**Background**
Assembly lines for small appliances still have people lifting parts out of trays and into fixtures. Line builders want a ready-made two-axis manipulator for this: a level and an upright linear module, crossed, that carry a gripper over one vertical plane. We make linear units. We have milling, turning, sawing and assembly, and buy in castings, mouldings, sheet metal, profiles, forgings, plating, circuit boards and standard drive parts.

**Goals**
- Carry 10 kg, gripper included, with its centre up to 100 mm ahead of the tool face.
- Travel at least 340 mm across and 270 mm up.
- 500 mm/s and 5 m/s² on both axes.
- Repeat within ±0.05 mm.
- Hold the load when power fails.
- Report both ends of travel and a home position on each axis.
- Survive running into an end at full speed without power.
- Allow greasing on the stand, without separating the axes.
- Let a worn motor or encoder cable be changed alone.

**Constraints**
- 500 a year. Works cost about 1,800 euros, without drives and cabinet.
- The stand is a vertical plate with M6 threads in two level rows 58 mm apart, five to a row at 100 mm pitch. Two 6 mm dowels sit 300 mm apart, midway between the rows. The plate ends 280 mm left of the pattern's middle; cables may pass behind only beyond that end.
- Within 800 mm wide and 700 mm high, in every position. Tool face at most 170 mm ahead of the plate.
- At most 22 kg without gripper.
- Drives and controller stand in the customer's cabinet: 220 V AC, 800 W for both axes together, and 24 V DC.
- Indoors, dry, 10 to 40 °C, light dust, behind guarding.

The designer's answer:

**What has to be lifted, and how far out**

The upright axis sets the drive. Lifting 10 kg at 5 m/s² takes 10 × (9.81 + 5) = 148 N, so I work with 150 N, acting 100 mm ahead of the tool face. Sideways the same payload asks for 50 N. For travel I take 380 mm across and 300 mm up, which leaves room at each end for software limits.

The first question is which part of the upright module moves. If its carriage is fixed and the body slides, the motor lifts the body too. A body and motor 604 mm high, moving 300 mm, would also sweep 904 mm against the 700 allowed. So the body stays at one height and a carriage runs inside its length. The level module lies on its side against the stand, and its carriage takes the upright one on a plate. From stand to tool face that stacks up as 71 + 12 + 66 = 149 mm.

**Screw or belt**

A belt pulley of useful size moves about 100 mm per turn. A 1.27 N m motor would then pull 2π × 1.27 / 0.1 = 80 N. Payload and carriage, about 11 kg, need 164 N, so a belt would need a gearbox. A 16 mm ball screw with 10 mm lead gives 500 mm/s at 3,000 rpm directly. At 90% efficiency its thrust is 2π × 0.9 × 1.27 / 0.01 = 718 N, or 2,150 N at the motor's 3.8 N m peak. The rest covers friction and the inertia of rotor and screw.

A motor of half the torque would lift the load as well. I take 400 W on both axes because it shortens the stop after a limit trips: an estimated 2.4 mm, with the buffers 5 to 6 mm beyond the limit. The 2.6 mm left at the nearer ones pass in 5 ms at full speed, so the customer's drives must react sooner; their reaction time has still to be asked for. Two such motors are rated at exactly 800 W together. The size limits let the motors sit in line, without a belt stage.

The screws are rolled, class C7. Ground ones would improve absolute accuracy, but the brief asks for repeatability and the cost aim is tight. With a 13 mm core and 480 mm between bearings, the catalogue limit for whirling is 15.1 × 10⁷ × 13 / 480² = 8,500 rpm, well above 3,000.

Both modules share one drive train. Two 7001 angular contact bearings hold the screw at the motor end, in a dowelled housing with a bolted retainer. A 6000 bearing floats at the far end. Over 30 K the screw grows 480 × 11.5 × 10⁻⁶ × 30 = 0.17 mm, and the floating end has 1.5 mm of room each way. On the upright axis the pair is on top, so the screw hangs in tension. The double-disc coupling is good for 4 N m and accepts 0.2 mm of offset, so each motor seat is located by dowels.

**Two rails below, one above**

The level carriage carries the long overhang. The payload's centre is about 219 mm from its rails: 150 × 0.219 = 33 N m, plus some 6 N m from the upright module. Two 15 mm rails 85 mm apart turn 39 N m into 460 N per rail, or 230 N per block. Sideways acceleration adds less. The screw runs between the rails, in a body 140 mm wide.

The same arrangement upright would make the moving module as wide and add a rail and three blocks. There the load has a lever of only 135 mm to the screw, so 20 N m. One 20 mm rail with one long block takes that; such blocks have static moments of around 300 N m. The screw moves aside to 44 mm from the rail, and the body shrinks to 104 mm. The price is a twist, because the load hangs 21.5 mm beside the screw: 164 × 0.0215 = 3.5 N m in lifting. I accept that for the cost and the width.

**Bodies, plate and squareness**

At 500 a year the level base uses 270 m of profile and the upright one 230 m, enough to pay for extrusion dies in 6063. The dies give the channel, walls and T-slots; milling adds rail seats, shoulders and ends. Milling from solid would turn the whole channel into chips, and steel would spend the mass limit. Covers are extruded in 6063 too, the carriages in 6061. Motor seats, end blocks, bearing housings and end caps are milled from 6061 plate.

A square plate only as high as the level carriage would leave about 165 mm of the upright body unsupported above and below. The adapter is therefore a cross, 410 mm tall and 12 mm thick, with screws to the upright base over 300 mm. All its holes are cut in one set-up. Between our own parts, each dowel pair meets a reamed hole and a slot: the hole places the part, the slot only stops it turning, so a small error in spacing cannot jam it. Each carriage has a rib that is pushed against the guide blocks of one rail before tightening, which ties the dowels to the direction of travel.

**Stopping at the ends**

Each axis has three slotted light sensors, two limits and home, passed by a bent steel flag. Past the limits, polyurethane rings round the screw are the last stop. I estimate 5.6 J for an unpowered axis at full speed, rotor and screw included. At 985 N/mm the ring gives √(2 × 5,600 / 985) = 3.4 mm and pushes back with 3.3 kN. It can give 5 mm before metal meets.

The upright motor has a 1.3 N m brake that closes without power. Holding 11.1 kg takes 109 × 0.01 / 2π = 0.17 N m.

**Getting the cables across**

A drag chain lies on top of the level base, 30 mm wide on a flat of about 33 mm, so it needs no trough. Its 45 mm radius bends the 4.8 mm cables at 9.4 diameters; I specify cables good for 7.5. Three chambers separate motor and brake, sensors and earth, and encoder. At the fixed end a sheet steel tray and hood form a junction box with three sockets that cannot be confused. The motor and encoder harnesses each carry their own panel socket at the box and plug onto the motor's leads at the other end. The level motor's leads leave backwards, beyond the end of the stand plate.

**Building and greasing it**

The housings' dowels and the rails go in first. Then screw, nut, carriage and all three bearings are lowered as one train onto the dowels. The key in the screw's end stands higher than the locknut's thread, so it goes in once that nut is on. The carriage is run to both ends before the nut's flange is tightened, so the nut finds the screw's line. Motor seat, motor, sensors and end cap follow, and on the level axis the cover. The adapter goes onto the level carriage, the upright module onto the adapter with its cover off, and the cables last.

The adapter hides the level axis's nut. Its nipple therefore sits under the carriage's lower wing and feeds the nut through two drilled ways. The blocks and the upright nut are greased with the covers off, the upright nut with the gripper off as well; the level cover slides out endways once its end cap is removed.

**Against the brief**

- Payload and acceleration: met on thrust, 718 N against 164 N lifting. The level axis gains its 5.6 J, rotor and screw included, over the 25 mm it needs to reach full speed: 5.6 / 0.025 = 224 N. Guide life to be tested.
- Speed: met, 500 mm/s at 3,000 rpm.
- Travel: met, 380 and 300 mm.
- Repeatability: to be tested. The order for the screws must first limit the nut's axial play, which it doesn't yet; on the level axis that play counts in full when a place is approached from both sides.
- Holding without power: met, 1.3 against 0.17 N m. The brake acts through the coupling. If its screw side were held by clamping alone, a loose clamp screw could drop the load, so a 3 × 3 × 8 mm key joins that hub to the screw's end, as on the motor's side. At the brake's full 1.3 N m the key presses on the hub with 1.3 / 0.005 = 260 N, or 43 N/mm² on 6 mm², which aluminium bears. The level screw has the same key, as the drive train is shared.
- End and home signals: met, three sensors per axis.
- Unpowered overrun: to be tested.
- Greasing on the stand: met for the level nut; the upright nut needs the gripper off. Reaching the level guide blocks under the adapter is awkward and to be tested; if a grease gun can't get there, they need drilled ways like the nut's.
- Cables changed alone: met for the motor and encoder harnesses.
- Width: met, under 690 mm with the chain's bend and the cable loop at their extremes. Height: met, 604 mm. Tool face: met, 149 mm.
- Mass: estimated at 17 to 19 kg, to be weighed.
- Stand pattern: met, but the level cover must be off to reach the screws. The left 6 mm dowel meets a round hole and the right one a slot, as between our own parts. With two round holes, a spacing error over the 300 mm could keep the base off the stand; the slot leaves 0.3 mm of room each way.
- Supply: met, 220 V, with 24 V for brake and sensors. Both axes at full speed and acceleration take at most (2 × 224 + 109) × 0.5 / 0.9 = 309 W of the 800 W, which leaves 491 W for friction and the losses in motors and drives.
- Environment: temperature is met by the floating bearing. The slots beside the covers are open; blocks and nuts rely on their wipers, so dust is to be tested.
- Cost: not costed; parts and hours must be added up against the 1,800 euros before release. Rolled screws, the single upright rail, the shared drive train and the extrusions serve it.

design.py (build123d, millimetres) builds the pieces and their assembly, and ends with product, the parts list, where each made piece names the folder of its shop programs. Its other words: bodies: what moves as one, the first standing still; joins: how the copies of a body hold; joints: a tree, each at 0 in the pose drawn; flexible: thin and springy; loops: pins that close a linkage; couples: gears, screws, belts and cables; cables: drawn only; order: each copy with the way it comes from, and how far; show: about six seconds of the product at work; stands: false if it is held, hung or bolted down; mounted: what a wall, door or bench holds; limp: a chain's hinge; in_place: wound, tied or threaded where it sits; carries: the load of its use; yearly: how many are made in a year; spec: the ratings, loads, sizes and flows of such a product; drives: what moves each axis; tools: tool points with their payload; unit: two parts of one bought reducer or screw. Part 1 of 3:

FILE: design.py
"""XZ manipulator: two semi-enclosed ball-screw modules, crossed on an adapter plate, with a drag chain."""

import math
from collections import namedtuple

from build123d import *


# A module's own frame: x along the screw from the motor's flange face, y across, z up from the base's underside.

# Drive train, the same in both modules
AXIS_H = 31  # screw above the base's underside
FLOOR_H, CHANNEL_HALF = 6, 22  # the channel that the nut runs in
WALL_H, DECK_H, RIB_H = 41, 42, 39  # top of the side walls; underside of the carriage, and of the rib that its guide blocks lie against
EDGE, SMALL_EDGE = 0.5, 0.3  # lead-ins and edge chamfers
FIT = 0.1  # play of the pilots that only guide a piece to its place
SCREW_D, LEAD, RPM = 16, 10, 3000
RATED_NM, PEAK_NM, EFFICIENCY = 1.27, 3.8, 0.9  # of a 400 W servo and a ball screw
SHOULDER_X = 79  # the screw's shoulder and the inner face of its housing
JOURNAL_D, JOURNAL_L, LOCK_THREAD_L = 12, 35, 13
STUB_D, STUB_L, TAIL_D, TAIL_L = 10, 13, 10, 11
CLIP_GROOVE_D, CLIP_GROOVE_W, CLIP_T = 9.6, 1.1, 1  # DIN 471 10 x 1
FIXED_OD, FLOAT_OD, BEARING_W = 28, 26, 8  # bearings 7001 and 6000
COLLAR_D, COLLAR_L, COLLAR_PLAY = 17, 5, 0.03
LOCKNUT_D, LOCKNUT_AF, LOCKNUT_L = 22, 19, 8  # M12 x 1
PAD_D, PAD_T = 2.4, 1  # the brass pad passes the core of the set screw's M3 thread
HOUSING_L, HOUSING_W, HOUSING_FOOT_W, HOUSING_FOOT_H, HOUSING_LIP_D = 23, 35, 41, 22, 23
FOOT_SCREW_Y, FOOT_SCREW_X, FOOT_DOWEL_X = 14.5, 15, 5
RETAINER_T, RETAINER_D, BEARING_SINK, RETAINER_GAP = 4, 46, 2, 0.3  # the gap under the flange lets the spigot clamp the outer rings
BOLT_CIRCLE = 38  # retainer, and ball nut to DIN 69051 form B
NUT_D, NUT_L, NUT_FLANGE_D, NUT_FLATS, NUT_FLANGE_T = 28, 47, 48, 40, 10
RECESS_W, NUT_SEAT_L, NUT_SEAT_WALL, NUT_SEAT_HALF, NUT_SEAT_FOOT = 42, 40, 2.5, 20.5, 7.5  # the carriage's nut housing
NUT_SEAT_D, END_BLOCK_W = NUT_D + 0.4, 2 * CHANNEL_HALF - 1  # the nut is set in line with the screw
TUNNEL_HALF, TUNNEL_R = HOUSING_W / 2 + 1, 5.5  # the carriage passes over the bearing housing
COUPLING_X, COUPLING_D, COUPLING_L, COUPLING_HUB, DISC_GAP, SPACER_BORE, CLAMP_Y, CLAMP_Z = 5, 34, 38, 12, 3, 20, 11.5, 3
# A tripped limit brakes the axis at peak thrust, from 500 mm/s in 2.4; the buffer lies 5 or 6 further on than the limit, and gives 5 before metal meets.
# An axis that coasts on without power brings 5.6 J, rotor and screw included: at 985 N/mm the buffer takes that in 3.4, with 3.3 kN.
BUFFER_D, BUFFER_BORE, BUFFER_L, BUFFER_SINK = 28, 18, 11, 1  # a ring round the screw, bonded into a recess
BUFFER_SEAT_D = BUFFER_D + 2 * FIT
END_LIP, END_FLOAT, END_DOWEL_Y, RING_RELIEF = 4, 1.5, 5, 1  # the lips behind the buffers stand clear of the bearings
END_BLOCK_L, CAP_T, NOTCH_DEEP, NOTCH_R = 16, 8, 4, 2.5
CAP_RELIEF_D, CAP_RELIEF_DEEP = 16, 2  # the screw's tail floats in a recess of the end cap
RAIL_PITCH, SHOULDER_H = 60, 2.5
NUT_NIPPLE_D, NIPPLE_ANGLE, NIPPLE_DROP, NIPPLE_STUD, BLOCK_THREAD = 6, 22.5, 5.5, 4, 6
GREASE_WAY_D, GREASE_WAY_L, SEAL_BORE, SEAL_CORD, SEAL_SEAT_L = 2.5, 20, 3, 1, 0.8  # from the X carriage's nipple to its nut
DOWEL_D, DOWEL_L, DOWEL_GRIP = 5, 10, 0.02  # each dowel is pressed into one piece and slips into the other
DOWEL_PRESS_D = DOWEL_D - DOWEL_GRIP
DOWEL_SLOT_PLAY, DOWEL_FLOAT = 0.02, 0.3  # a dowel's slot: its play across, and its room each way along
PORT_Y, PORT_Z = -BOLT_CIRCLE / 2 * math.sin(math.radians(NIPPLE_ANGLE)), BOLT_CIRCLE / 2 * math.cos(math.radians(NIPPLE_ANGLE))  # grease port in the X nut's flange
HOUSING_X = SHOULDER_X - HOUSING_L
BEARING_X, RETAINER_X, RETAINER_SPIGOT = HOUSING_X + BEARING_SINK, HOUSING_X - RETAINER_GAP, BEARING_SINK + RETAINER_GAP
LOCKNUT_X = BEARING_X - COLLAR_L - LOCKNUT_L
CLAMPS_X = (COUPLING_HUB / 2, COUPLING_L - COUPLING_HUB / 2)
STUB_KEY_W, STUB_KEY_L, STUB_KEY_X, STUB_KEY_DEPTH = 3, 8, COUPLING_X + CLAMPS_X[1], 1.8  # DIN 6885 key in the screw's end: a loose clamp must not drop the load

# Servo motor, 60 frame: pilot 50, four M5 on a 70 circle, shaft 14 with a DIN 6885 key
MOTOR_W, MOTOR_FLAT, MOTOR_FLANGE_T, MOTOR_CIRCLE = 60, 20, 7, 70
PILOT_D, PILOT_L, SHAFT_D, SHAFT_L, ROTOR_D, SEAT_BORE = 50, 3, 14, 30, 28, 36
KEY_W, KEY_L, KEY_X, KEY_DEPTH = 5, 20, 15, 3
STATOR_L, BRAKE_L, ENCODER_L, DOME_H = 53, 43, 21, 4
LEAD_D, CORES_D, CORES_L, SLEEVE_D, SLEEVE_L, PLUG_W, PLUG_L, NOSE_L, SOCKET_L = 6, 4, 2.5, 7.5, 5, 11, 14, 11, 15
Lead = namedtuple("Lead", "x reach tilt radius droop nose poles pitch")  # where it leaves its housing, the arc that it hangs in, and its plug
# The six-pole power nose is the wider and the nine-pole encoder nose the higher, so neither enters the other's socket
POWER_LEAD = Lead(-45, 46, 1, 210, 17.5, (7.6, 11), (2, 3), 3.6)
ENCODER_LEAD = Lead(-9, 43, 6, 300, 17.5, (8.6, 8.6), (3, 3), 2.6)
LEADS = (POWER_LEAD, ENCODER_LEAD)

# Covers, T-slots and sensors
COVER_T, COVER_STEP, COVER_DROP, LIP_DROP, LIP_T, COVER_GAP, COVER_END_PLAY = 4, 1, 5, 9, 2, 1.5, 0.2
SLOT_MOUTH, SLOT_W, SLOT_LIP, GROOVE = 6, 10, 1.5, 0.8
SLOT_R = 0.4  # on the edges of the T-slots' lips
STRIP_L, STRIP_W, STRIP_T, STRIP_R, STRIP_PITCH = 26, 9.4, 3, 1, 19
SENSOR_EAR_W, SENSOR_EAR_T, SENSOR_W, SENSOR_H, SENSOR_REACH, FORK_GAP, FORK_DEEP, FORK_MID = 10, 3.5, 6.4, 14, 20, 5, 9, 8.5
RISER_H, RISER_SETBACK, HOME_OFFSET = 7.5, 10, 28
CLIP_H, SEAT_CLIP_H, CLIP_W, CLIP_NECK, CLIP_BAND = 9, 13.5, 8, 4.6, 1
FLAG_T, FLAG_SCREW_H, FLAG_FOOT_W, FLAG_JOG_H, VANE_L, VANE_DIP = 1, 52.5, 9, 46, 14, 7

Guide = namedtuple("Guide", "rail_w rail_h waist screw hole head sink h gap w length steel bx by nipple")
GUIDE_15 = Guide(15, 12.5, 11, 4, 4.5, 7.5, 5.3, 24, 4.5, 34, 56.8, 39.8, 26, 26, 4)  # low block
GUIDE_20 = Guide(20, 17.5, 14.6, 5, 6, 9.5, 8.5, 30, 4.6, 44, 92.2, 65.2, 50, 32, 6)  # long block


class X:
    """The level module: two 15 mm rails with the screw between them."""

    name, index, stroke = "X", 0, (-45, 335)
    half, wall_in, wall_top, shoulder_h, height = 70, 61, 66, 35, 65
    start, end, screw_y, slot_h, slot_deep, grooves = 18, 556, 0, 18, 6.5, (5, 27, 32)
    chamber = (36, 51, 3, 9)  # hollow under each rail
    guide, rails_y, rail_x, rail_l, blocks_x = GUIDE_15, (-42.5, 42.5), 279, 520, (-29, 29)
    cover_half, crown_half, cover_start, cover_screw_x, cover_screw_y = 56.5, 34, 2, 11.5, 25  # the motor's flange lies outside the cover
    carriage_x, carriage_l, wing_half, wing_h, wing_screw_x, wing_screw_y, wing_thread, block_grip = 134, 118, 68, 71, 30, 63, 6, 7
    bevel_h, cap_land, cap_heel = 43, 2.5, 2
    cap_screws = ((-65, 30), (65, 30), (-31, 6))
    seat_thread, seat_sink, seat_screws = 5, 7, ((-57, 6.5), (-40, 13.5), (40, 13.5), (57, 6.5))
    seat_dowel_d, seat_dowels, nut_recess = DOWEL_D, ((-29, 12), (29, 12)), 14
    mount_y, mount_pitch, mount_rows, mount_dowel_pitch = 29, 100, 5, 300
    vane_x, flag_pitch, clips_x = -40, 16, (160, 340)


class Z:
    """The upright module: its screw lies off the middle, beside one 20 mm rail."""

    name, index, stroke = "Z", 1, (-252, 48)
    half, wall_in, wall_top, shoulder_h, height = 52, 45, 49.5, 37, 63
    start, end, screw_y, slot_h, slot_deep, grooves = 10, 475, 21.5, 21, 5, (5, 12.5)
    guide, rails_y, rail_x, rail_l, blocks_x = GUIDE_20, (-22.5,), 248, 420, (0,)
    cover_half, crown_half, cover_start, cover_screw_x, cover_screw_y = 41.5, 21, 10, 10.5, 15.5
    carriage_x, carriage_l, wing_half, wing_h, wing_screw_x, wing_screw_y, wing_thread, block_grip = 148, 92, 53, 66, 38, 48.5, 5, 5
    bevel_h, cap_land, cap_heel = 37, 1.5, 5
    cap_screws = ((-48, 33), (48, 33), (-48, 10), (48, 10))
    seat_thread, seat_sink, seat_screws = 3, 3.5, ((-48, 6), (-48, 33), (-15, 6), (48, 16))
    seat_dowel_d, seat_dowels, nut_recess = 3, ((-30, 6), (48.5, 22)), 12
    plate_h, boss_l, boss_foot = 61, 20, 9
    mount_y, mount_x, mount_pitch, mount_dowel_y = 38.5, 244, 150, 30
    vane_x, flag_pitch, scallop_offset = 35, 52, 1.5
    scallop_deep = 11  # the scallops end above the flag's tapped holes
    clips_x = (200, 320)


# Adapter, and where the modules stand
ADAPTER_T, ADAPTER_HALF, ADAPTER_UP, ADAPTER_DOWN, EAR_X, EAR_Z, EAR_R = 12, 54, 226.5, 183.5, 73, 71, 4.5
Z_TOP = Z.end + CAP_T
X_LEFT, X_BACK, X_MID = -120, ADAPTER_T + X.wing_h, 242
X_TOP = X_MID + X.half
X.place = Location(Plane((X_LEFT, X_BACK, X_MID), (1, 0, 0), (0, -1, 0)))
Z.place = Location(Plane((0, 0, Z_TOP), (0, 0, -1), (0, -1, 0)))
ADAPTER_PLACE = Location(Plane((0, 0, X_MID), (1, 0, 0), (0, -1, 0)))
MODULES = (X, Z)

# Sensors as (x, lift off the base): near limit, home, far limit. Each limit trips at the end of the stroke.
X.near_sensor_x = X.carriage_x + X.vane_x - VANE_L / 2 + X.stroke[0]
X.sensors = ((X.near_sensor_x, 0), (X.near_sensor_x + HOME_OFFSET, 0), (X.carriage_x + X.vane_x + VANE_L / 2 + X.stroke[1], 0))
Z.near_sensor_x = Z.carriage_x + Z.vane_x - VANE_L / 2 - Z.stroke[1]
Z.sensors = ((Z.near_sensor_x, RISER_H), (Z.near_sensor_x + HOME_OFFSET, RISER_H), (Z.carriage_x - Z.vane_x + VANE_L / 2 - Z.stroke[0], 0))

# Drag chain: both its side bands lie on the top of the X base over the whole stroke, ahead of the mounting face
LINKS, LINK_PITCH, CHAIN_W, CHAIN_H, CHAIN_R = 29, 19, 30, 20, 45
CHEEK_T, CHEEK_R, PIN_D, BAR_T, BAR_W, LINK_PLAY = 1.8, 8, 4, 2, 13, 0.15
LINK_SWING, LINK_BACKLASH = 30, 1  # degrees between a link's stops
DIVIDER_T, DIVIDER_Y, LANE_Y = 1, 3.7, 7.8  # three chambers: encoder, sensors with earth, motor with brake
END_LINK_L, FIXED_SCREW_X, MOVING_SCREWS_X, MOVING_SCREW_Y = 36, 12.5, (16, 30), 7
COMB_L, COMB_ROOT, TOOTH_W, TOOTH_HEAD_W, TOOTH_HEAD_L, TIE_X = 12, 1.5, 4, 7, 2.5, 44  # the end links' strain relief
TIE_W, TIE_T, TIE_HEAD = 2.5, 1, (4.7, 5, 3.6)
SHEET_T = 2
CHAIN_Y, FIXED_PIN_X, MOVING_PIN_X = 66.5, 16, 35
CHAIN_INSIDE = CHAIN_W / 2 - 2 * CHEEK_T
CHAIN_LOW = X_TOP + CHAIN_H / 2
CHAIN_HIGH = CHAIN_LOW + 2 * CHAIN_R
MOTOR_CABLE_D, SIGNAL_D, BRAKE_D = 4.8, 4.8, 2.8  # chain cables for 7.5 diameters of bend; they run at 9.4, and the links' stops leave them 7.6
POWER_D = MOTOR_CABLE_D + BRAKE_D  # the brake's lead runs along the motor's cable
SENSOR_D, EARTH_D, BUNDLE_D, RIBBON_T = 2.8, 2.8, 6.7, 1.2
# Each cable's diameter, y and z in a link
ENCODER_LANE, EARTH_LANE = (SIGNAL_D, -LANE_Y, 0), (EARTH_D, -EARTH_D / 2, EARTH_D / 2)
POWER_LANES = [(MOTOR_CABLE_D, LANE_Y, -BRAKE_D / 2), (BRAKE_D, LANE_Y, MOTOR_CABLE_D / 2)]
SENSOR_LANES = [(SENSOR_D, a * SENSOR_D / 2, b * SENSOR_D / 2) for a, b in ((-1, -1), (1, 1), (1, -1))]
Tooth = namedtuple("Tooth", "y height below above abreast")  # what is tied on it: the lower and the upper cables' diameters, and how many lie abreast
TEETH = (Tooth(-LANE_Y, SIGNAL_D, SIGNAL_D, SIGNAL_D, 1), Tooth(0, 2 * SENSOR_D, SENSOR_D, SENSOR_D, 2), Tooth(LANE_Y, POWER_D, MOTOR_CABLE_D, BRAKE_D, 1))

# Chain bracket; its leg runs on up behind the Z motor as a mast for that motor's cables
BRACKET_X, BRACKET_HALF, BRACKET_L, BRACKET_SCREW_X, BRACKET_SCREW_RISE = 8, 19, 69.5, 11, 23
BRACKET_TOP = CHAIN_HIGH + CHAIN_H / 2 + SHEET_T
MAST_ROOT, MAST_KNEE, MAST_RIM, POWER_RISER_X, ENCODER_RISER_X = 10, 36, 6, -47, -30
MAST_CLIPS = ((POWER_D, POWER_RISER_X, 56), (SIGNAL_D, ENCODER_RISER_X, 66), (SIGNAL_D, ENCODER_RISER_X, 120))  # cable's diameter, x and height
ADAPTER_CLIP, ADAPTER_EARTH = (BUNDLE_D, (POWER_RISER_X + ENCODER_RISER_X) / 2, 153), (0, 130)

# Chain tray: the junction box that takes the cables from the chain's fixed end; heights from the top of the X base
BOX_LEFT, BOX_RIGHT, BOX_FRONT, TRAY_BACK, BOX_H, TRAY_LIP = -108, -22, 40, X_BACK - 1, 82, 15
CORNER_GAP, SEAM = 0.5, 0.4  # the bends' reliefs, and the gap where two walls meet
BOX_Y, SLOT_Y, FLANGE_X = (BOX_FRONT + TRAY_BACK) / 2, X_BACK - X.slot_h, BOX_LEFT + 2 * SHEET_T + CORNER_GAP
HOOD_T, HOOD_SKIRT, HOOD_LIP, HOOD_WINDOW_W, HOOD_WINDOW_H = 1, 1, 9, 27.5, 15
HOOD_SCREWS_X, HOOD_SCREW_EDGE, LIP_SCREW_Y, LIP_SCREW_DROP = (-95, -35), 10, 10, 5.5
TRAY_SCREWS_X, BOARD_X, BOARD_L, BOARD_W, BOARD_T, BOARD_HOLE_X, BOARD_HOLE_Y, HEADER_PITCH = (-87, -42), -71, 40, 36, 1.6, 7, 14, 9
STANDOFF_D, STANDOFF_PRESS_D, STANDOFF_L, BOARD_HOLE_D = 4.2, 4.17, 6, 3.2
GROMMET_D, GROMMET_CIRCLE, GROMMET_Z, CABLE_SQUEEZE, SLIT = 10, 3.8, 13.5, 0.1, 0.2
EARTH_Y, EARTH_Z, MAIN_EARTH_Z = 47.5, 27, 12
TERMINAL_T, TERMINAL_L, WASHER_T = 0.8, 18, 0.6

# The box's three sockets, all male, as they take power. Each has its own thread or key, so no plug enters a wrong one
Port = namedtuple("Port", "name y z d pins circle pin_d keys cable")
POWER_PORT = Port("Power socket", 68, 33, 15, 6, 7, 1.5, (0,), POWER_D)  # M15 x 1, 3 + earth + 2
ENCODER_PORT = Port("Encoder socket", 50, 63, 12, 4, 5, 1, (45, 135), SIGNAL_D)  # M12 D to IEC 61076-2-101
SIGNAL_PORT = Port("Signal socket", 70, 56, 12, 8, 5.5, 0.8, (22.5,), SIGNAL_D)  # M12 A to IEC 61076-2-101
PANEL_PORTS = (POWER_PORT, ENCODER_PORT, SIGNAL_PORT)
PORT_FRONT, PORT_MOUTH, PORT_WALL, PORT_RIM, PORT_NUT_T, PORT_TAIL, PORT_BACK = 16, 10, 1.8, 1.5, 3, 12, 22
PORT_PLAY, INSERT_PLAY, PIN_GRIP, PIN_SINK, EARTH_LEAD = 0.3, 0.03, 0.03, 3.5, 2  # the earth pin stands so much ahead of the others

# ISO metric screws
PITCH = {3: 0.5, 4: 0.7, 5: 0.8, 6: 1}
CLEARANCE = {3: 3.4, 4: 4.5, 5: 5.5, 6: 6.6}
COUNTERBORE = {3: 6, 4: 8, 5: 10, 6: 11}
CAP_HEAD = {3: 5.5, 4: 7, 5: 8.5, 6: 10}
HEX_KEY = {2: 1.5, 3: 2.5, 4: 3, 5: 4, 6: 5}
THREAD_L, END_THREAD_L, CAP_THREAD_L, NUT_THREAD_L = {3: 6, 4: 7.5, 5: 8.2, 6: 11.5}, 11, 9, 12  # of blind holes
SUNK_HEAD, DRILL_POINT, RUNOUT = 2.24, 0.3, 2  # ISO 10642 head and a drill's point in diameters; drilled pitches under a blind thread

UP, DOWN, AHEAD, BEHIND, LEFT, RIGHT = (0, 0, 1), (0, 0, -1), (1, 0, 0), (-1, 0, 0), (0, -1, 0), (0, 1, 0)
ON = (Align.CENTER, Align.CENTER, Align.MIN)
UNDER = (Align.CENTER, Align.CENTER, Align.MAX)
BOTH = (-1, 1)

# kind: tapped, reamed, slotted, drilled, plain, counterbored or countersunk; d: the screw's, pin's or drill's size;
# out: the way that the mouths face; along: the way that a slot runs
Holes = namedtuple("Holes", "kind d spots out depth through sink along", defaults=(False, 0, None))


# ---------------------------------------------------------------- shared features


def outline(corners):
    """A face through corners (u, v) or (u, v, radius)."""
    with BuildSketch(mode=Mode.PRIVATE) as sketch:
        with BuildLine():
            Polyline(*[c[:2] for c in corners], close=True)
        make_face()
        for u, v, radius in (c for c in corners if len(c) == 3):
            fillet(sketch.vertices().sort_by_distance((u, v, 0))[0], radius)
    return sketch.face() if sketch.face().normal_at().Z > 0 else -sketch.face()


def flipped(corners):
    return [(-c[0], *c[1:]) for c in reversed(corners)]


def symmetric(corners):
    return [*corners, *flipped(corners)]


def folded(path, t):
    """The section of sheet t thick along a centre line with square bends, inside radius t."""
    ways = [(Vector(b) - Vector(a)).normalized() for a, b in zip(path, path[1:])]
    sides = {1: [], -1: []}
    for point, before, after in zip(path, [ways[0], *ways], [*ways, ways[-1]]):
        turn = before.cross(after).Z
        across = Vector(UP).cross(before + after if turn else before) * (t / 2)
        for side, corners in sides.items():
            corner = Vector(point) + across * side
            corners.append((corner.X, corner.Y, t if turn * side > 0 else 2 * t) if turn else (corner.X, corner.Y))
    return outline(sides[1] + sides[-1][::-1])


def facing(point, out):
    return Location(Plane(origin=point, z_dir=out))


def diagonals(x, circle, y=0, z=0):
    """Four spots on a bolt circle about an axis along x."""
    reach = circle / 2 * math.cos(math.radians(45))
    return [(x, y + a * reach, z + b * reach) for a in BOTH for b in BOTH]


def rod(d, x0, x1, y=0, z=0, mode=Mode.ADD):
    with Locations(facing((x0, y, z), AHEAD)):
        Cylinder(d / 2, x1 - x0, align=ON, mode=mode)


def lead_in(d, point, out, size=EDGE):
    with Locations(facing(point, out)):
        Cone(d / 2 - size, d / 2 + size, 2 * size, align=UNDER, mode=Mode.SUBTRACT)


def hole_and_slot(name, d, spots, out, depth, through=False):
    """For a pair of dowels: the reamed hole places the piece, and the slot, which points at the hole, keeps it from turning."""
    hole, slot = spots
    return {
        name: Holes("reamed", d, [hole], out, depth, through),
        f"second {name}": Holes("slotted", d, [slot], out, depth, through, along=Vector(slot) - Vector(hole)),
    }


def drill(groups):
    for g in groups.values():
        if g.kind == "slotted":
            with BuildSketch(*[Plane(spot, g.along, g.out) for spot in g.spots]) as slots:
                SlotCenterToCenter(2 * DOWEL_FLOAT, g.d + DOWEL_SLOT_PLAY)
            extrude(slots.sketch, amount=-g.depth, mode=Mode.SUBTRACT)
            continue
        with Locations(*[facing(spot, g.out) for spot in g.spots]):
            Cylinder((g.d if g.kind in ("tapped", "reamed", "drilled") else CLEARANCE[g.d]) / 2, g.depth, align=UNDER, mode=Mode.SUBTRACT)
            if g.kind == "tapped" and not g.through:
                Cylinder((g.d - PITCH[g.d]) / 2, g.depth + RUNOUT * PITCH[g.d], align=UNDER, mode=Mode.SUBTRACT)
            if g.kind == "counterbored":
                Cylinder(COUNTERBORE[g.d] / 2, g.sink, align=UNDER, mode=Mode.SUBTRACT)
            if g.kind == "countersunk":
                Cone(g.d / 2, SUNK_HEAD * g.d / 2, (SUNK_HEAD - 1) * g.d / 2, align=UNDER, mode=Mode.SUBTRACT)


def seats(place, g, lift=0):
    """Where the screws of a group of holes bear."""
    return [place * facing(spot, g.out) * Pos(0, 0, lift - g.sink) for spot in g.spots]


# ---------------------------------------------------------------- bases


def rail_seat_h(m):
    return DECK_H - m.guide.h


def rail_holes_x(m):
    count = int((m.rail_l - m.guide.rail_w) // RAIL_PITCH) + 1
    return [(k - (count - 1) / 2) * RAIL_PITCH for k in range(count)]


def wall_crest(m):
    return [(m.half, m.shoulder_h, 2), (m.wall_top, WALL_H, 1), (m.wall_in, WALL_H, EDGE)]


def base_wall(m, slotted, stock):
    """One side wall from the underside up, with its trim grooves and T-slot."""
    marks = {h: [(m.half, h - GROOVE), (m.half - GROOVE, h), (m.half, h + GROOVE)] for h in m.grooves}
    if slotted:
        lower = [(m.half, -SLOT_MOUTH / 2, SLOT_R), (m.half - SLOT_LIP, -SLOT_MOUTH / 2, SLOT_R), (m.half - SLOT_LIP, -SLOT_W / 2), (m.half - m.slot_deep, -SLOT_W / 2)]
        marks[m.slot_h] = [(y, m.slot_h + z, *radius) for y, z, *radius in lower] + [(y, m.slot_h - z, *radius) for y, z, *radius in reversed(lower)]
    heel = 3 * EDGE
    return [(m.half - heel - stock, -stock), (m.half, heel), *[c for h in sorted(marks) for c in marks[h]], *wall_crest(m)]


def base_section(m, stock=0):
    """stock: what the extrusion has over the milled underside, floor, rail seats and shoulders."""
    seat, floor, ledge = rail_seat_h(m) + stock, FLOOR_H + stock, rail_seat_h(m) + SHOULDER_H
    shoulder = m.rails_y[-1] + m.guide.rail_w / 2 - stock
    if m is Z:
        channel = m.screw_y - CHANNEL_HALF
        return outline([*base_wall(m, False, stock), (m.wall_in, floor), (channel, floor), (channel, ledge, 1), (shoulder, ledge),
                        (shoulder, seat), (-m.wall_in, seat), *flipped(base_wall(m, True, stock))])
    y0, y1, z0, z1 = m.chamber
    with BuildSketch(mode=Mode.PRIVATE) as section:
        add(outline(symmetric([*base_wall(m, True, stock), (m.wall_in, ledge, 1.5), (shoulder, ledge), (shoulder, seat), (CHANNEL_HALF, seat), (CHANNEL_HALF, floor)])))
        with Locations(*[(side * (y0 + y1) / 2, (z0 + z1) / 2) for side in BOTH]):
            RectangleRounded(y1 - y0, z1 - z0, 1.5, mode=Mode.SUBTRACT)
    return section.face()


def foot_spots(x, y, z, half=FOOT_SCREW_Y):
    return [(x, y + side * half, z) for side in BOTH]


def base_holes(m):
    seat = rail_seat_h(m)
    holes = {
        "rail": Holes("tapped", m.guide.screw, [(m.rail_x + x, y, seat) for y in m.rails_y for x in rail_holes_x(m)], UP, seat - (X.chamber[3] if m is X else 0), True),
        "foot": Holes("countersunk", 6, foot_spots(HOUSING_X + FOOT_SCREW_X, m.screw_y, 0), DOWN, FLOOR_H, True),
        "end block": Holes("counterbored", 5, foot_spots(m.end - END_BLOCK_L / 2, m.screw_y, 0), DOWN, FLOOR_H, True, FLOOR_H / 2),
        "housing dowel": Holes("reamed", DOWEL_PRESS_D, foot_spots(HOUSING_X + FOOT_DOWEL_X, m.screw_y, FLOOR_H)
                               + foot_spots(m.end - END_BLOCK_L / 2, m.screw_y, FLOOR_H, END_DOWEL_Y), UP, FLOOR_H, True),
        "seat dowel": Holes("reamed", m.seat_dowel_d - DOWEL_GRIP, [(m.start, y, z) for y, z in m.seat_dowels], BEHIND, DOWEL_L / 2 + 1),
        "seat": Holes("tapped", m.seat_thread, [(m.start, y, z) for y, z in m.seat_screws], BEHIND, END_THREAD_L),
        "cap": Holes("tapped", 3, [(m.end, y, z) for y, z in m.cap_screws], AHEAD, CAP_THREAD_L),
        "clip": Holes("tapped", 3, [(x, -m.half, CLIP_H) for x in m.clips_x], LEFT, THREAD_L[3]),
    }
    if m is X:
        middle = (m.start + m.end) / 2
        rows = [middle + (k - (m.mount_rows - 1) / 2) * m.mount_pitch for k in range(m.mount_rows)]
        holes["mount"] = Holes("counterbored", 6, [(x, side * m.mount_y, seat) for side in BOTH for x in rows], UP, seat, True, 7)
        holes.update(hole_and_slot("mount dowel", 6, [(middle + side * m.mount_dowel_pitch / 2, 0, FLOOR_H) for side in BOTH], UP, FLOOR_H, True))
        holes["tray"] = Holes("tapped", 3, [(x - X_LEFT, m.half, CLIP_H) for x in TRAY_SCREWS_X], RIGHT, THREAD_L[3])
    else:
        rows = [m.mount_x + k * m.mount_pitch for k in (-1, 0, 1)]
        holes["ledge mount"] = Holes("countersunk", 5, [(x, -m.mount_y, seat) for x in rows], UP, seat, True)
        holes["floor mount"] = Holes("countersunk", 5, [(x, m.mount_y, FLOOR_H) for x in rows], UP, FLOOR_H, True)
        holes.update(hole_and_slot("mount dowel", DOWEL_D, [(m.mount_x + side * m.mount_pitch / 2, m.mount_dowel_y, 0) for side in BOTH], DOWN, FLOOR_H, True))
    return holes


def base(m):
    with BuildPart() as part:
        with BuildSketch(Plane.YZ.offset(m.start)):
            add(base_section(m))
        extrude(amount=m.end - m.start)
        drill(base_holes(m))
    return part.part


def make_x_base():
    return base(X)


def make_z_base():
    return base(Z)


# ---------------------------------------------------------------- covers


def cover_back(m):
    """One side of the outer face, from the lip up to the crown."""
    return [(m.cover_half, m.height - COVER_DROP, 2), (m.crown_half + 2, m.height - COVER_STEP), (m.crown_half, m.height)]


def cover_section(m):
    """A raised crown, sloping flanks and a short lip."""
    top, edge = m.height, m.cover_half
    return outline(symmetric([(m.crown_half + 5, top - COVER_T), (edge - LIP_T, top - COVER_DROP - LIP_T, EDGE), (edge - LIP_T, top - LIP_DROP, EDGE),
                              (edge, top - LIP_DROP, EDGE), *cover_back(m)]))


def cover_holes(m):
    ends = (m.cover_start + m.cover_screw_x, m.end - m.cover_screw_x)
    return {"cover": Holes("countersunk", 4, [(x, side * m.cover_screw_y, m.height) for x in ends for side in BOTH], UP, COVER_T, True)}


def cover_threads(m, x):
    return Holes("tapped", 4, [(x, side * m.cover_screw_y, m.height - COVER_T) for side in BOTH], UP, THREAD_L[4])


def cover(m):
    with BuildPart() as part:
        with BuildSketch(Plane.YZ.offset(m.cover_start + COVER_END_PLAY)):
            add(cover_section(m))
        extrude(amount=m.end - m.cover_start - 2 * COVER_END_PLAY)
        drill(cover_holes(m))
    return part.part


def make_x_cover():
    return cover(X)


def make_z_cover():
    return cover(Z)


# ---------------------------------------------------------------- carriages, about their middles


def rib_y(m):
    """The carriage's reference shoulder: the blocks of the first rail lie against it, so that the wings' dowels stand square to the travel."""
    return m.rails_y[0] + m.guide.w / 2


def carriage_section(m, stock=0):
    """A bridge under the cover, a wing on each side of it, and the nut housing with its rib below."""
    inner, deck, top = m.cover_half + COVER_GAP, DECK_H - stock, m.wing_h + stock
    lip, under = m.cover_half - LIP_T - COVER_GAP, m.height - COVER_GAP
    wing = [(m.wing_half - 1 - stock, deck), (m.wing_half, DECK_H + 1), (m.wing_half, m.wing_h - EDGE), (m.wing_half - EDGE - stock, top),
            (inner + 1 + stock, top), (inner, m.wing_h - 1), (inner, under - LIP_DROP, 1), (lip, under - LIP_DROP, 1),
            (lip, under - COVER_DROP - LIP_T, EDGE), (m.crown_half + 5, under - COVER_T)]
    left, right = m.screw_y - NUT_SEAT_HALF, m.screw_y + NUT_SEAT_HALF
    housing = [(rib_y(m) - stock, deck), (rib_y(m) - stock, RIB_H), (left, RIB_H), (left, NUT_SEAT_FOOT, 4), (right, NUT_SEAT_FOOT, 4), (right, deck)]
    return outline(symmetric(wing) + housing)


def nut_face_x(m):
    return m.carriage_l / 2 - m.nut_recess


def grease_holes():
    """The adapter covers the X nut, so its nipple sits under the lower wing, and two drilled ways lead to the port in the nut's flange."""
    port = (nut_face_x(X), PORT_Y, AXIS_H + PORT_Z)
    mouth = (nut_face_x(X) - GREASE_WAY_L, -X.wing_half, AXIS_H + PORT_Z)
    return {
        "seal": Holes("drilled", SEAL_BORE + 2 * SEAL_CORD, [port], AHEAD, SEAL_SEAT_L),
        "grease": Holes("drilled", GREASE_WAY_D, [port], AHEAD, GREASE_WAY_L),
        "cross": Holes("drilled", NUT_NIPPLE_D - PITCH[NUT_NIPPLE_D], [mouth], LEFT, math.floor(X.wing_half + PORT_Y)),
        "nipple": Holes("tapped", NUT_NIPPLE_D, [mouth], LEFT, NIPPLE_STUD + 2),
    }


def scallop_holes():
    """Two scallops in the left Z wing let the key down to the outer block screws."""
    g = Z.guide
    spots = [(side * g.bx / 2, Z.rails_y[0] - g.by / 2 - Z.scallop_offset, Z.wing_h) for side in BOTH]
    return {"scallop": Holes("drilled", COUNTERBORE[g.screw], spots, UP, Z.scallop_deep)}


def carriage_holes(m):
    g, tall = m.guide, m.wing_h - DECK_H
    block_spots = [(x + a * g.bx / 2, y + b * g.by / 2, m.wing_h) for y in m.rails_y for b in BOTH for x in m.blocks_x for a in BOTH]
    flag_x = [(m.vane_x if m is X else 0) + side * m.flag_pitch / 2 for side in BOTH]
    holes = {
        "block": Holes("counterbored", g.screw, block_spots, UP, tall, True, tall - m.block_grip),
        "wing": Holes("tapped", m.wing_thread, [(a * m.wing_screw_x, b * m.wing_screw_y, m.wing_h) for b in BOTH for a in BOTH], UP, 2 * m.wing_thread),
        "wing dowel": Holes("reamed", DOWEL_PRESS_D if m is X else DOWEL_D, [(0, side * m.wing_screw_y, m.wing_h) for side in BOTH], UP, tall, True),
        "nut": Holes("tapped", 5, diagonals(nut_face_x(m), BOLT_CIRCLE, m.screw_y, AXIS_H), AHEAD, NUT_THREAD_L),
        "flag": Holes("tapped", 3, [(x, -m.wing_half, FLAG_SCREW_H) for x in flag_x], LEFT, THREAD_L[3]),
    }
    if m is Z:
        holes["spare flag"] = Holes("tapped", 3, [(x, m.wing_half, FLAG_SCREW_H) for x in flag_x], RIGHT, THREAD_L[3])
    return holes


def carriage(m):
    face = nut_face_x(m)
    to_back = (Align.MAX, Align.CENTER)
    with BuildPart() as part:
        with BuildSketch(Plane.YZ):
            add(carriage_section(m))
        extrude(amount=m.carriage_l / 2, both=True)
        with BuildSketch(Plane.XY.offset(RIB_H)):  # the housing is cut back to the nut's length
            with Locations((face - NUT_SEAT_L, m.screw_y)):
                Rectangle(m.carriage_l, 2 * CHANNEL_HALF, align=to_back)
        extrude(amount=-RIB_H, mode=Mode.SUBTRACT)
        with BuildSketch(Plane.XY.offset(RIB_H)):  # tunnel for the bearing housing
            with Locations((face - NUT_SEAT_L, m.screw_y)):
                RectangleRounded(m.carriage_l, 2 * TUNNEL_HALF, TUNNEL_R, align=to_back)
        extrude(amount=AXIS_H + TUNNEL_HALF - RIB_H, mode=Mode.SUBTRACT)
        with Locations((face, m.screw_y, 0)):  # recess for the nut's flange
            Box(m.nut_recess, RECESS_W, m.wing_h, align=(Align.MIN, Align.CENTER, Align.MIN), mode=Mode.SUBTRACT)
        rod(NUT_SEAT_D, face - NUT_SEAT_L + NUT_SEAT_WALL, face, m.screw_y, AXIS_H, Mode.SUBTRACT)  # its back wall meets the near buffer
        rod(BUFFER_BORE, face - NUT_SEAT_L, face, m.screw_y, AXIS_H, Mode.SUBTRACT)
        lead_in(NUT_SEAT_D, (face, m.screw_y, AXIS_H), AHEAD)
        drill(carriage_holes(m))
        if m is X:
            drill(grease_holes())
            cross = grease_holes()["cross"]
            with Locations(*seats(Location(), cross, -cross.depth)):  # the drill's point joins the two ways
                Cone(0, cross.d / 2, DRILL_POINT * cross.d, align=UNDER, mode=Mode.SUBTRACT)
        else:
            drill(scallop_holes())
    return part.part


def make_x_carriage():
    return carriage(X)


def make_z_carriage():
    return carriage(Z)


# ---------------------------------------------------------------- motor seats


def seat_outline(m):
    if m is Z:
        return outline(symmetric([(m.half, 0, 1), (m.half, m.plate_h, 1)]))
    return outline(symmetric([(m.half, 0, 2), (m.half, m.shoulder_h, 2), (m.cover_half - LIP_T - EDGE, m.height - LIP_DROP, 2), (m.crown_half + 3, m.height - COVER_T, 2)]))


def boss_outline():
    """The Z seat's boss reaches in between the base's walls and carries the cover."""
    wall, top, ledge = Z.wall_in - EDGE, Z.height - COVER_T, rail_seat_h(Z) + SHOULDER_H + EDGE
    step = Z.screw_y - CHANNEL_HALF
    return outline([(-wall, ledge, 2), (step + 2, ledge, 7), (step + 12, Z.boss_foot, 2), (wall - 10, Z.boss_foot, 2), (wall, ledge + 4, 2),
                    *symmetric([(wall, WALL_H, 2), (Z.crown_half + 4, top, 2)])])


def seat_holes(m):
    holes = {
        "base": Holes("counterbored", m.seat_thread, [(0, y, z) for y, z in m.seat_screws], BEHIND, m.start, True, m.seat_sink),
        **hole_and_slot("dowel", m.seat_dowel_d, [(0, y, z) for y, z in m.seat_dowels], BEHIND, m.start, True),
        "cover": cover_threads(m, m.cover_start + m.cover_screw_x),
    }
    flange = diagonals(0, MOTOR_CIRCLE, m.screw_y, AXIS_H)
    if m is X:
        holes["motor"] = Holes("tapped", 5, flange, BEHIND, THREAD_L[5])
        holes["clip"] = Holes("tapped", 3, [(m.start / 2, -m.half, SEAT_CLIP_H)], LEFT, THREAD_L[3])
    else:
        holes["boss motor"] = Holes("tapped", 5, [flange.pop(1)], BEHIND, m.start)
        holes["motor"] = Holes("tapped", 5, flange, BEHIND, m.start, True)
    return holes


def motor_seat(m):
    length = m.start + (m.boss_l if m is Z else 0)
    with BuildPart() as part:
        with BuildSketch(Plane.YZ):
            add(seat_outline(m))
        extrude(amount=m.start)
        if m is Z:
            with BuildSketch(Plane.YZ.offset(m.start)):
                add(boss_outline())
            extrude(amount=m.boss_l)
        rod(SEAT_BORE, 0, length, m.screw_y, AXIS_H, Mode.SUBTRACT)
        rod(PILOT_D, 0, PILOT_L + EDGE, m.screw_y, AXIS_H, Mode.SUBTRACT)  # H7, for the motor's pilot
        lead_in(PILOT_D, (0, m.screw_y, AXIS_H), BEHIND)
        drill(seat_holes(m))
    return part.part


def make_x_motor_seat():
    return motor_seat(X)


def make_z_motor_seat():
    return motor_seat(Z)


# ---------------------------------------------------------------- far ends, from the base's end face


def end_block_outline(m):
    foot, head, top = END_BLOCK_W / 2, m.cover_screw_y + 7, m.height - COVER_T
    left = [(-head, top, 1), (-head, top - 14, 2), (m.screw_y - foot, AXIS_H, 8), (m.screw_y - foot, FLOOR_H, 1)]
    right = flipped(left) if m is X else [(m.screw_y + foot, FLOOR_H, 1), (m.screw_y + foot, WALL_H, 2), (m.crown_half + 4, top, 2)]
    return outline(right + left)


def end_block_holes(m):
    return {
        "foot": Holes("tapped", 5, foot_spots(-END_BLOCK_L / 2, m.screw_y, FLOOR_H), DOWN, THREAD_L[5]),
        "cover": cover_threads(m, -m.cover_screw_x),
        **hole_and_slot("dowel", DOWEL_D, foot_spots(-END_BLOCK_L / 2, m.screw_y, FLOOR_H, END_DOWEL_Y), DOWN, DOWEL_L / 2 + 1),
    }


def end_block(m):
    """Dowelled and screwed to the floor; the end cap backs it when the buffer is struck."""
    with BuildPart() as part:
        with BuildSketch(Plane.YZ):
            add(end_block_outline(m))
        extrude(amount=-END_BLOCK_L)
        rod(BUFFER_BORE, -END_BLOCK_L, 0, m.screw_y, AXIS_H, Mode.SUBTRACT)
        rod(BUFFER_SEAT_D, -END_BLOCK_L, BUFFER_SINK - END_BLOCK_L, m.screw_y, AXIS_H, Mode.SUBTRACT)
        rod(FLOAT_OD, END_LIP - END_BLOCK_L, 0, m.screw_y, AXIS_H, Mode.SUBTRACT)  # H7: the 6000 bearing floats in it
        lead_in(FLOAT_OD, (0, m.screw_y, AXIS_H), AHEAD)
        drill(end_block_holes(m))
    return part.part


def make_x_end_block():
    return end_block(X)


def make_z_end_block():
    return end_block(Z)


def cap_outline(m):
    """Flush with base and cover."""
    return outline(symmetric([(m.half, 0, 2), (m.half, m.shoulder_h, 2), (m.cover_half - 1, m.height - COVER_DROP, 2), (m.crown_half, m.height, 2)]))


def cap_section(m):
    """Seen from the side, as (z, x): bevelled toward the cover, with a heel at the back."""
    return [(0, 0), (m.height, 0), (m.height, m.cap_land), (m.bevel_h, CAP_T), (m.cap_heel, CAP_T), (0, CAP_T - m.cap_heel)]


def cap_holes(m):
    return {"cap": Holes("counterbored", 3, [(CAP_T, y, z) for y, z in m.cap_screws], AHEAD, CAP_T, True, 3.5)}


def end_cap(m):
    with BuildPart() as part:
        with BuildSketch(Plane.YZ):
            add(cap_outline(m))
            if m is X:  # the T-slots run out through the cap
                with Locations(*[(side * m.half, m.slot_h) for side in BOTH]):
                    RectangleRounded(2 * NOTCH_DEEP, SLOT_W, NOTCH_R, mode=Mode.SUBTRACT)
        extrude(amount=CAP_T)
        with BuildSketch(Plane.ZX):
            add(outline(cap_section(m)))
        extrude(amount=m.half, both=True, mode=Mode.INTERSECT)
        rod(CAP_RELIEF_D, 0, CAP_RELIEF_DEEP, m.screw_y, AXIS_H, Mode.SUBTRACT)
        drill(cap_holes(m))
    return part.part


def make_x_end_cap():
    return end_cap(X)


def make_z_end_cap():
    return end_cap(Z)


# ---------------------------------------------------------------- fixed bearing, about the screw's axis


def housing_outline():
    foot, half = HOUSING_FOOT_W / 2, HOUSING_W / 2
    return outline(symmetric([(foot, FLOOR_H - AXIS_H, 1), (foot, HOUSING_FOOT_H - AXIS_H, 2), (half, 0, 8), (half, half, 2)]))


def housing_holes():
    return {
        "retainer": Holes("tapped", 4, diagonals(0, BOLT_CIRCLE), BEHIND, THREAD_L[4]),
        "foot": Holes("tapped", 6, foot_spots(FOOT_SCREW_X, 0, FLOOR_H - AXIS_H), DOWN, THREAD_L[6]),
        **hole_and_slot("dowel", DOWEL_D, foot_spots(FOOT_DOWEL_X, 0, FLOOR_H - AXIS_H), DOWN, DOWEL_L / 2 + 1),
    }


def make_bearing_housing():
    with BuildPart() as part:
        with BuildSketch(Plane.YZ):
            add(housing_outline())
        extrude(amount=HOUSING_L)
        rod(BUFFER_BORE, 0, HOUSING_L, mode=Mode.SUBTRACT)
        rod(BUFFER_SEAT_D, HOUSING_L - BUFFER_SINK, HOUSING_L, mode=Mode.SUBTRACT)
        rod(HOUSING_LIP_D, 0, BEARING_SINK + 2 * BEARING_W + RING_RELIEF, mode=Mode.SUBTRACT)
        rod(FIXED_OD, 0, BEARING_SINK + 2 * BEARING_W, mode=Mode.SUBTRACT)  # H7, for two 7001 bearings
        lead_in(FIXED_OD, (0, 0, 0), BEHIND)
        drill(housing_holes())
    return part.part


def retainer_outline():
    with BuildSketch(mode=Mode.PRIVATE) as sketch:
        Circle(RETAINER_D / 2)
        Rectangle(HOUSING_W, HOUSING_W, mode=Mode.INTERSECT)
    return sketch.face()


def retainer_holes():
    return {"retainer": Holes("plain", 4, [(y, z, -RETAINER_T) for _, y, z in diagonals(0, BOLT_CIRCLE)], DOWN, RETAINER_T, True)}


def make_bearing_retainer():
    with BuildPart() as part:
        with BuildSketch():
            add(retainer_outline())
        extrude(amount=-RETAINER_T)
        Cylinder((FIXED_OD - FIT) / 2, RETAINER_SPIGOT, align=ON)
        chamfer(part.edges().sort_by(Axis.Z)[-1], SMALL_EDGE)
        Hole(HOUSING_LIP_D / 2)
        drill(retainer_holes())
    return part.part


def make_collar():
    with BuildPart() as part:
        Cylinder(COLLAR_D / 2, COLLAR_L, align=ON)
        Hole((JOURNAL_D + COLLAR_PLAY) / 2)
        chamfer(part.edges().group_by(Axis.Z)[-1], SMALL_EDGE)
    return part.part


# ---------------------------------------------------------------- adapter: its face toward Z lies on z = 0


def adapter_outline():
    return outline(symmetric([(ADAPTER_HALF, -ADAPTER_DOWN, 2), (ADAPTER_HALF, -EAR_Z, EAR_R), (EAR_X, -EAR_Z, 2),
                              (EAR_X, EAR_Z, 2), (ADAPTER_HALF, EAR_Z, EAR_R), (ADAPTER_HALF, ADAPTER_UP, 2)]))


def adapter_holes():
    z_base, x_carriage = base_holes(Z), carriage_holes(X)
    under_z = lambda *names: [(y, Z_TOP - X_MID - x, 0) for name in names for x, y, _ in z_base[name].spots]
    over_x = lambda name, z: [(X_LEFT + X.carriage_x + x, y, z) for x, y, _ in x_carriage[name].spots]
    bracket = [(x, BRACKET_TOP + z - X_MID, 0) for x, _, z in bracket_holes()["adapter"].spots]
    bundle, clip_x, clip_z = ADAPTER_CLIP
    return {
        "wing": Holes("counterbored", 6, over_x("wing", 0), UP, ADAPTER_T, True, 6.5),
        **hole_and_slot("wing dowel", DOWEL_D, over_x("wing dowel", 0), UP, ADAPTER_T, True),
        "base dowel": Holes("reamed", DOWEL_PRESS_D, under_z("mount dowel", "second mount dowel"), UP, ADAPTER_T, True),
        "base, bracket and earth": Holes("tapped", 5, [*under_z("ledge mount", "floor mount"), *bracket, (*ADAPTER_EARTH, 0)], UP, ADAPTER_T, True),
        "clip": Holes("tapped", 3, [(clip_x + clip_reach(bundle), clip_z, 0)], UP, ADAPTER_T, True),
    }


def make_adapter_plate():
    with BuildPart() as part:
        with BuildSketch():
            add(adapter_outline())
        extrude(amount=-ADAPTER_T)
        chamfer(part.faces().filter_by(Axis.Z).edges(), EDGE)
        drill(adapter_holes())
    return part.part


# ---------------------------------------------------------------- sheet pieces


def clip_reach(d):
    """From a clip's screw to the middle of its cable."""
    return d / 2 + CLIP_NECK


def bracket_holes():
    return {
        "adapter": Holes("plain", 5, [(BRACKET_X + side * BRACKET_SCREW_X, SHEET_T, BRACKET_SCREW_RISE) for side in BOTH], RIGHT, SHEET_T, True),
        "chain": Holes("plain", 3, [(MOVING_PIN_X - x, CHAIN_Y - ADAPTER_T + side * MOVING_SCREW_Y, 0) for side in BOTH for x in MOVING_SCREWS_X], UP, SHEET_T, True),
        "clip": Holes("tapped", 3, [(x + clip_reach(d), SHEET_T, z) for d, x, z in MAST_CLIPS], RIGHT, SHEET_T, True),
    }


def mast_corners():
    """(x, z), from the leg's right edge round to its left."""
    left, step, right = POWER_RISER_X - MAST_RIM / 2, ENCODER_RISER_X - MAST_RIM / 2, ENCODER_RISER_X + 3 * MAST_RIM
    low, top, leg = MAST_CLIPS[0][2] + MAST_RIM, MAST_CLIPS[-1][2] + MAST_RIM, BRACKET_X + BRACKET_HALF
    return [(leg, MAST_ROOT), (leg, MAST_KNEE, 3), (right, top, 3), (step, top, 3), (step, low, 3), (left, low, 3), (left, MAST_KNEE, 3), (BRACKET_X - BRACKET_HALF, MAST_ROOT)]


def make_chain_bracket():
    middle = SHEET_T / 2
    with BuildPart() as part:
        with BuildSketch(Plane.YZ.offset(BRACKET_X)):
            add(folded([(middle, MAST_ROOT), (middle, -middle), (BRACKET_L, -middle)], SHEET_T))
        extrude(amount=BRACKET_HALF, both=True)
        with BuildSketch(Plane.XZ):
            add(outline(mast_corners()))
        extrude(amount=-SHEET_T)
        drill(bracket_holes())
    return part.part


TRAY_STRIP_X, CHAIN_STRIP_X = BOARD_X, FIXED_PIN_X - FIXED_SCREW_X - STRIP_PITCH / 2  # slot nuts under the tray and under the chain's fixed end
STANDOFFS = [(BOARD_X + a * BOARD_HOLE_X, BOX_Y + b * BOARD_HOLE_Y) for a in BOTH for b in BOTH]
WALL_HOLES = [(BOX_Y, GROMMET_Z, GROMMET_D), *[(EARTH_Y, z, CLEARANCE[5]) for z in (EARTH_Z, MAIN_EARTH_Z)],
              *[(port.y, port.z, port.d + PORT_PLAY) for port in PANEL_PORTS]]  # y, z, diameter in the end wall
WALL_ROOT, END_WALL_BACK, END_WALL_H = 2 * SHEET_T + CORNER_GAP, TRAY_BACK - SHEET_T - SEAM, BOX_H - HOOD_T
HOOD_RIGHT, HOOD_RELIEF = BOX_RIGHT + SEAM, HOOD_T + CORNER_GAP  # inside of the apron; how far the corners' reliefs reach


def hood_screw_holes(kind, lift, depth):
    return {
        "front": Holes(kind, 3, [(x, BOX_FRONT - lift, HOOD_SCREW_EDGE) for x in HOOD_SCREWS_X], LEFT, depth, True),
        "lip": Holes(kind, 3, [(BOX_LEFT - lift, BOX_Y + side * LIP_SCREW_Y, BOX_H - LIP_SCREW_DROP) for side in BOTH], BEHIND, depth, True),
    }


def tray_holes():
    return {
        "base": Holes("plain", 3, [(x, X_BACK - CLIP_H, SHEET_T) for x in TRAY_SCREWS_X], UP, SHEET_T, True),
        "slot": Holes("plain", 3, [(TRAY_STRIP_X + side * STRIP_PITCH / 2, SLOT_Y, SHEET_T) for side in BOTH], UP, SHEET_T, True),
        "standoff": Holes("reamed", STANDOFF_PRESS_D, [(x, y, SHEET_T) for x, y in STANDOFFS], UP, SHEET_T, True),
        **hood_screw_holes("tapped", 0, SHEET_T),
    }

def make_chain_tray():
    middle = SHEET_T / 2
    front, back = BOX_FRONT + middle, TRAY_BACK - middle
    with BuildPart() as part:
        with BuildSketch(Plane.YZ.offset(FLANGE_X)):  # front flange, floor and back wall
            add(folded([(front, TRAY_LIP), (front, middle), (back, middle), (back, BOX_H)], SHEET_T))
        extrude(amount=BOX_RIGHT - FLANGE_X)
        with Locations((BOX_LEFT, TRAY_BACK - SHEET_T, WALL_ROOT)):  # the back wall runs on over the end wall's edge
            Box(FLANGE_X - BOX_LEFT, SHEET_T, BOX_H - WALL_ROOT, align=Align.MIN)
        with BuildSketch(Plane.XZ.offset(-BOX_Y)):  # root of the end wall
            add(folded([(FLANGE_X, middle), (BOX_LEFT + middle, middle), (BOX_LEFT + middle, WALL_ROOT)], SHEET_T))
        extrude(amount=(TRAY_BACK - BOX_FRONT) / 2 - 2 * SHEET_T, both=True)
        with BuildSketch(Plane.YZ.offset(BOX_LEFT)):  # end wall
            add(outline([(BOX_FRONT + SEAM, WALL_ROOT), (END_WALL_BACK, WALL_ROOT), (END_WALL_BACK, END_WALL_H), (BOX_FRONT + SEAM, END_WALL_H)]))
            for y, z, d in WALL_HOLES:
                with Locations((y, z)):
                    Circle(d / 2, mode=Mode.SUBTRACT)
        extrude(amount=SHEET_T)
        drill(tray_holes())
    return part.part


def hood_holes():
    return hood_screw_holes("plain", HOOD_T, HOOD_T)


def make_junction_hood():
    middle = HOOD_T / 2
    top, front, left, right, near = BOX_H + middle, BOX_FRONT - middle, BOX_LEFT - middle, HOOD_RIGHT + middle, BOX_FRONT + HOOD_RELIEF
    eaves = BOX_H - HOOD_RELIEF
    with BuildPart() as part:
        with BuildSketch(Plane.XZ.offset(-TRAY_BACK)):  # lip over the end wall, roof, and apron toward the chain
            add(folded([(left, BOX_H - HOOD_LIP), (left, top), (right, top), (right, HOOD_SKIRT)], HOOD_T))
        extrude(amount=TRAY_BACK - near)
        with BuildSketch(Plane.YZ.offset(BOX_LEFT + HOOD_RELIEF)):  # root of the front
            add(folded([(front, eaves), (front, top), (near, top)], HOOD_T))
        extrude(amount=HOOD_RIGHT - BOX_LEFT - 2 * HOOD_RELIEF)
        with Locations((BOX_LEFT, BOX_FRONT - HOOD_T, HOOD_SKIRT)):  # front
            Box(HOOD_RIGHT + HOOD_T - BOX_LEFT, HOOD_T, eaves - HOOD_SKIRT, align=Align.MIN)
        with Locations((HOOD_RIGHT, BOX_FRONT + SEAM, HOOD_SKIRT)):  # the apron closes on the front
            Box(HOOD_T, HOOD_RELIEF, eaves - HOOD_SKIRT, align=Align.MIN)
        with BuildSketch(Plane.YZ.offset(HOOD_RIGHT)), Locations((TRAY_BACK, 0)):  # the chain's end link stands before this window
            RectangleRounded(2 * HOOD_WINDOW_W, 2 * HOOD_WINDOW_H, 2)
        extrude(amount=HOOD_T, mode=Mode.SUBTRACT)
        drill(hood_holes())
    return part.part


def vanes(m):
    """x from the flag's middle, and lift of the sensors that each vane serves."""
    return [(0, 0)] if m is X else [(-m.vane_x, 0), (m.vane_x, RISER_H)]


def sensor_h(m, lift):
    """A sensor on a bracket stands back, so that the other vane passes in front of it."""
    return m.slot_h - (RISER_SETBACK if lift else 0)


def vane_path(m, lift):
    foot, fork = -m.wing_half - FLAG_T / 2, -m.half - lift - FORK_MID
    return [(foot, FLAG_SCREW_H), (foot, FLAG_JOG_H), (fork, FLAG_JOG_H), (fork, sensor_h(m, lift) + SENSOR_REACH - VANE_DIP)]


def flag_length(m):
    return m.flag_pitch + 10 if m is X else 2 * m.vane_x + VANE_L


def flag_holes(m):
    return {"flag": Holes("plain", 3, [(side * m.flag_pitch / 2, -m.wing_half - FLAG_T, FLAG_SCREW_H) for side in BOTH], LEFT, FLAG_T, True)}


def flag(m):
    with BuildPart() as part:
        with Locations((0, -m.wing_half - FLAG_T / 2, FLAG_SCREW_H)):
            Box(flag_length(m), FLAG_T, FLAG_FOOT_W)
        for x, lift in vanes(m):
            with BuildSketch(Plane.YZ.offset(x)):
                add(folded(vane_path(m, lift), FLAG_T))
            extrude(amount=VANE_L / 2, both=True)
        drill(flag_holes(m))
    return part.part


def make_x_flag():
    return flag(X)


def make_z_flag():
    return flag(Z)


def pair_holes(kind, height, y=0):
    return {"screw": Holes(kind, 3, [(side * STRIP_PITCH / 2, y, height) for side in BOTH], UP, height, True)}


def make_slot_nut():
    with BuildPart() as part:
        with BuildSketch():
            RectangleRounded(STRIP_L, STRIP_W, STRIP_R)
        extrude(amount=STRIP_T)
        drill(pair_holes("tapped", STRIP_T))
    return part.part


def riser_holes():
    return {"slot": pair_holes("plain", RISER_H, RISER_SETBACK / 2)["screw"], "sensor": pair_holes("tapped", RISER_H, -RISER_SETBACK / 2)["screw"]}


def make_sensor_bracket():
    with BuildPart() as part:
        Box(STRIP_L, SENSOR_EAR_W + RISER_SETBACK, RISER_H, align=ON)
        drill(riser_holes())
    return part.part


def make_connection_board():
    with BuildPart() as part:
        with BuildSketch():
            Rectangle(BOARD_L, BOARD_W)
            with GridLocations(2 * BOARD_HOLE_X, 2 * BOARD_HOLE_Y, 2, 2):
                Circle(BOARD_HOLE_D / 2, mode=Mode.SUBTRACT)
        extrude(amount=BOARD_T)
    return part.part


# ---------------------------------------------------------------- bought: guides


def rail_section(g, play=0):
    w, n, h = g.rail_w / 2 + play, g.waist / 2 + play, g.rail_h
    return outline(symmetric([(w, -play), (w, h * 0.45), (n, h * 0.58), (n, h * 0.68), (w, h * 0.8), (w, h * 0.95 + play), (w - h * 0.05, h + play)]))


def make_rail(m):
    g = m.guide
    with BuildPart() as part:
        with BuildSketch(Plane.YZ):
            add(rail_section(g))
        extrude(amount=m.rail_l / 2, both=True)
        with Locations(*[(x, 0, g.rail_h) for x in rail_holes_x(m)]):
            CounterBoreHole(g.hole / 2, g.head / 2, g.sink)
    return part.part


def make_guide_block(g):
    with BuildPart() as part:
        with Locations((0, 0, g.gap)):
            Box(g.steel, g.w, g.h - g.gap, align=ON)
            chamfer(part.edges().filter_by(Axis.X), EDGE)
            Box(g.length, g.w - 1.2, g.h - g.gap - 1, align=ON)  # end caps with their wipers
        with BuildSketch(Plane.YZ):
            add(rail_section(g, 0.05))
        extrude(amount=g.length, both=True, mode=Mode.SUBTRACT)
        with Locations((0, 0, g.h)), GridLocations(g.bx, g.by, 2, 2):
            Cylinder(g.screw / 2, BLOCK_THREAD, align=UNDER, mode=Mode.SUBTRACT)
        rod(g.nipple, -g.length / 2, NIPPLE_STUD + 1 - g.length / 2, 0, g.h - NIPPLE_DROP, Mode.SUBTRACT)
    return part.part


def make_grease_nipple(d):
    with BuildPart() as part:
        with BuildSketch():
            RegularPolygon((d + 1) / 2, 6, major_radius=False)
        extrude(amount=2)
        Cylinder(d / 2, NIPPLE_STUD, align=UNDER)
        with Locations((0, 0, 2)):
            Cone(0.6, 2, 1.4, align=UNDER, mode=Mode.SUBTRACT)
    return part.part


# ---------------------------------------------------------------- bought: drive train


def tail_x(m):
    return m.end - END_BLOCK_L + END_LIP + END_FLOAT


def make_ball_screw(m):
    lock, tail = SHOULDER_X - JOURNAL_L, tail_x(m)
    with BuildPart() as part:
        rod(SCREW_D, SHOULDER_X, tail)  # the ball thread, at its major diameter
        rod(JOURNAL_D, lock, SHOULDER_X)
        rod(STUB_D, lock - STUB_L, lock)
        rod(TAIL_D, tail, tail + TAIL_L)
        rims = part.edges().filter_by(GeomType.CIRCLE).sort_by(Axis.X)
        chamfer([rims[0], rims[-1]], EDGE)
        with BuildSketch(Plane.YZ.offset(tail + BEARING_W)):
            Circle(TAIL_D)
            Circle(CLIP_GROOVE_D / 2, mode=Mode.SUBTRACT)
        extrude(amount=CLIP_GROOVE_W, mode=Mode.SUBTRACT)
        with BuildSketch(Plane.XZ.offset(STUB_D / 2 - STUB_KEY_DEPTH)):  # keyway for the coupling
            with Locations((STUB_KEY_X, 0)):
                SlotOverall(STUB_KEY_L, STUB_KEY_W)
        extrude(amount=STUB_KEY_W, mode=Mode.SUBTRACT)
    return part.part
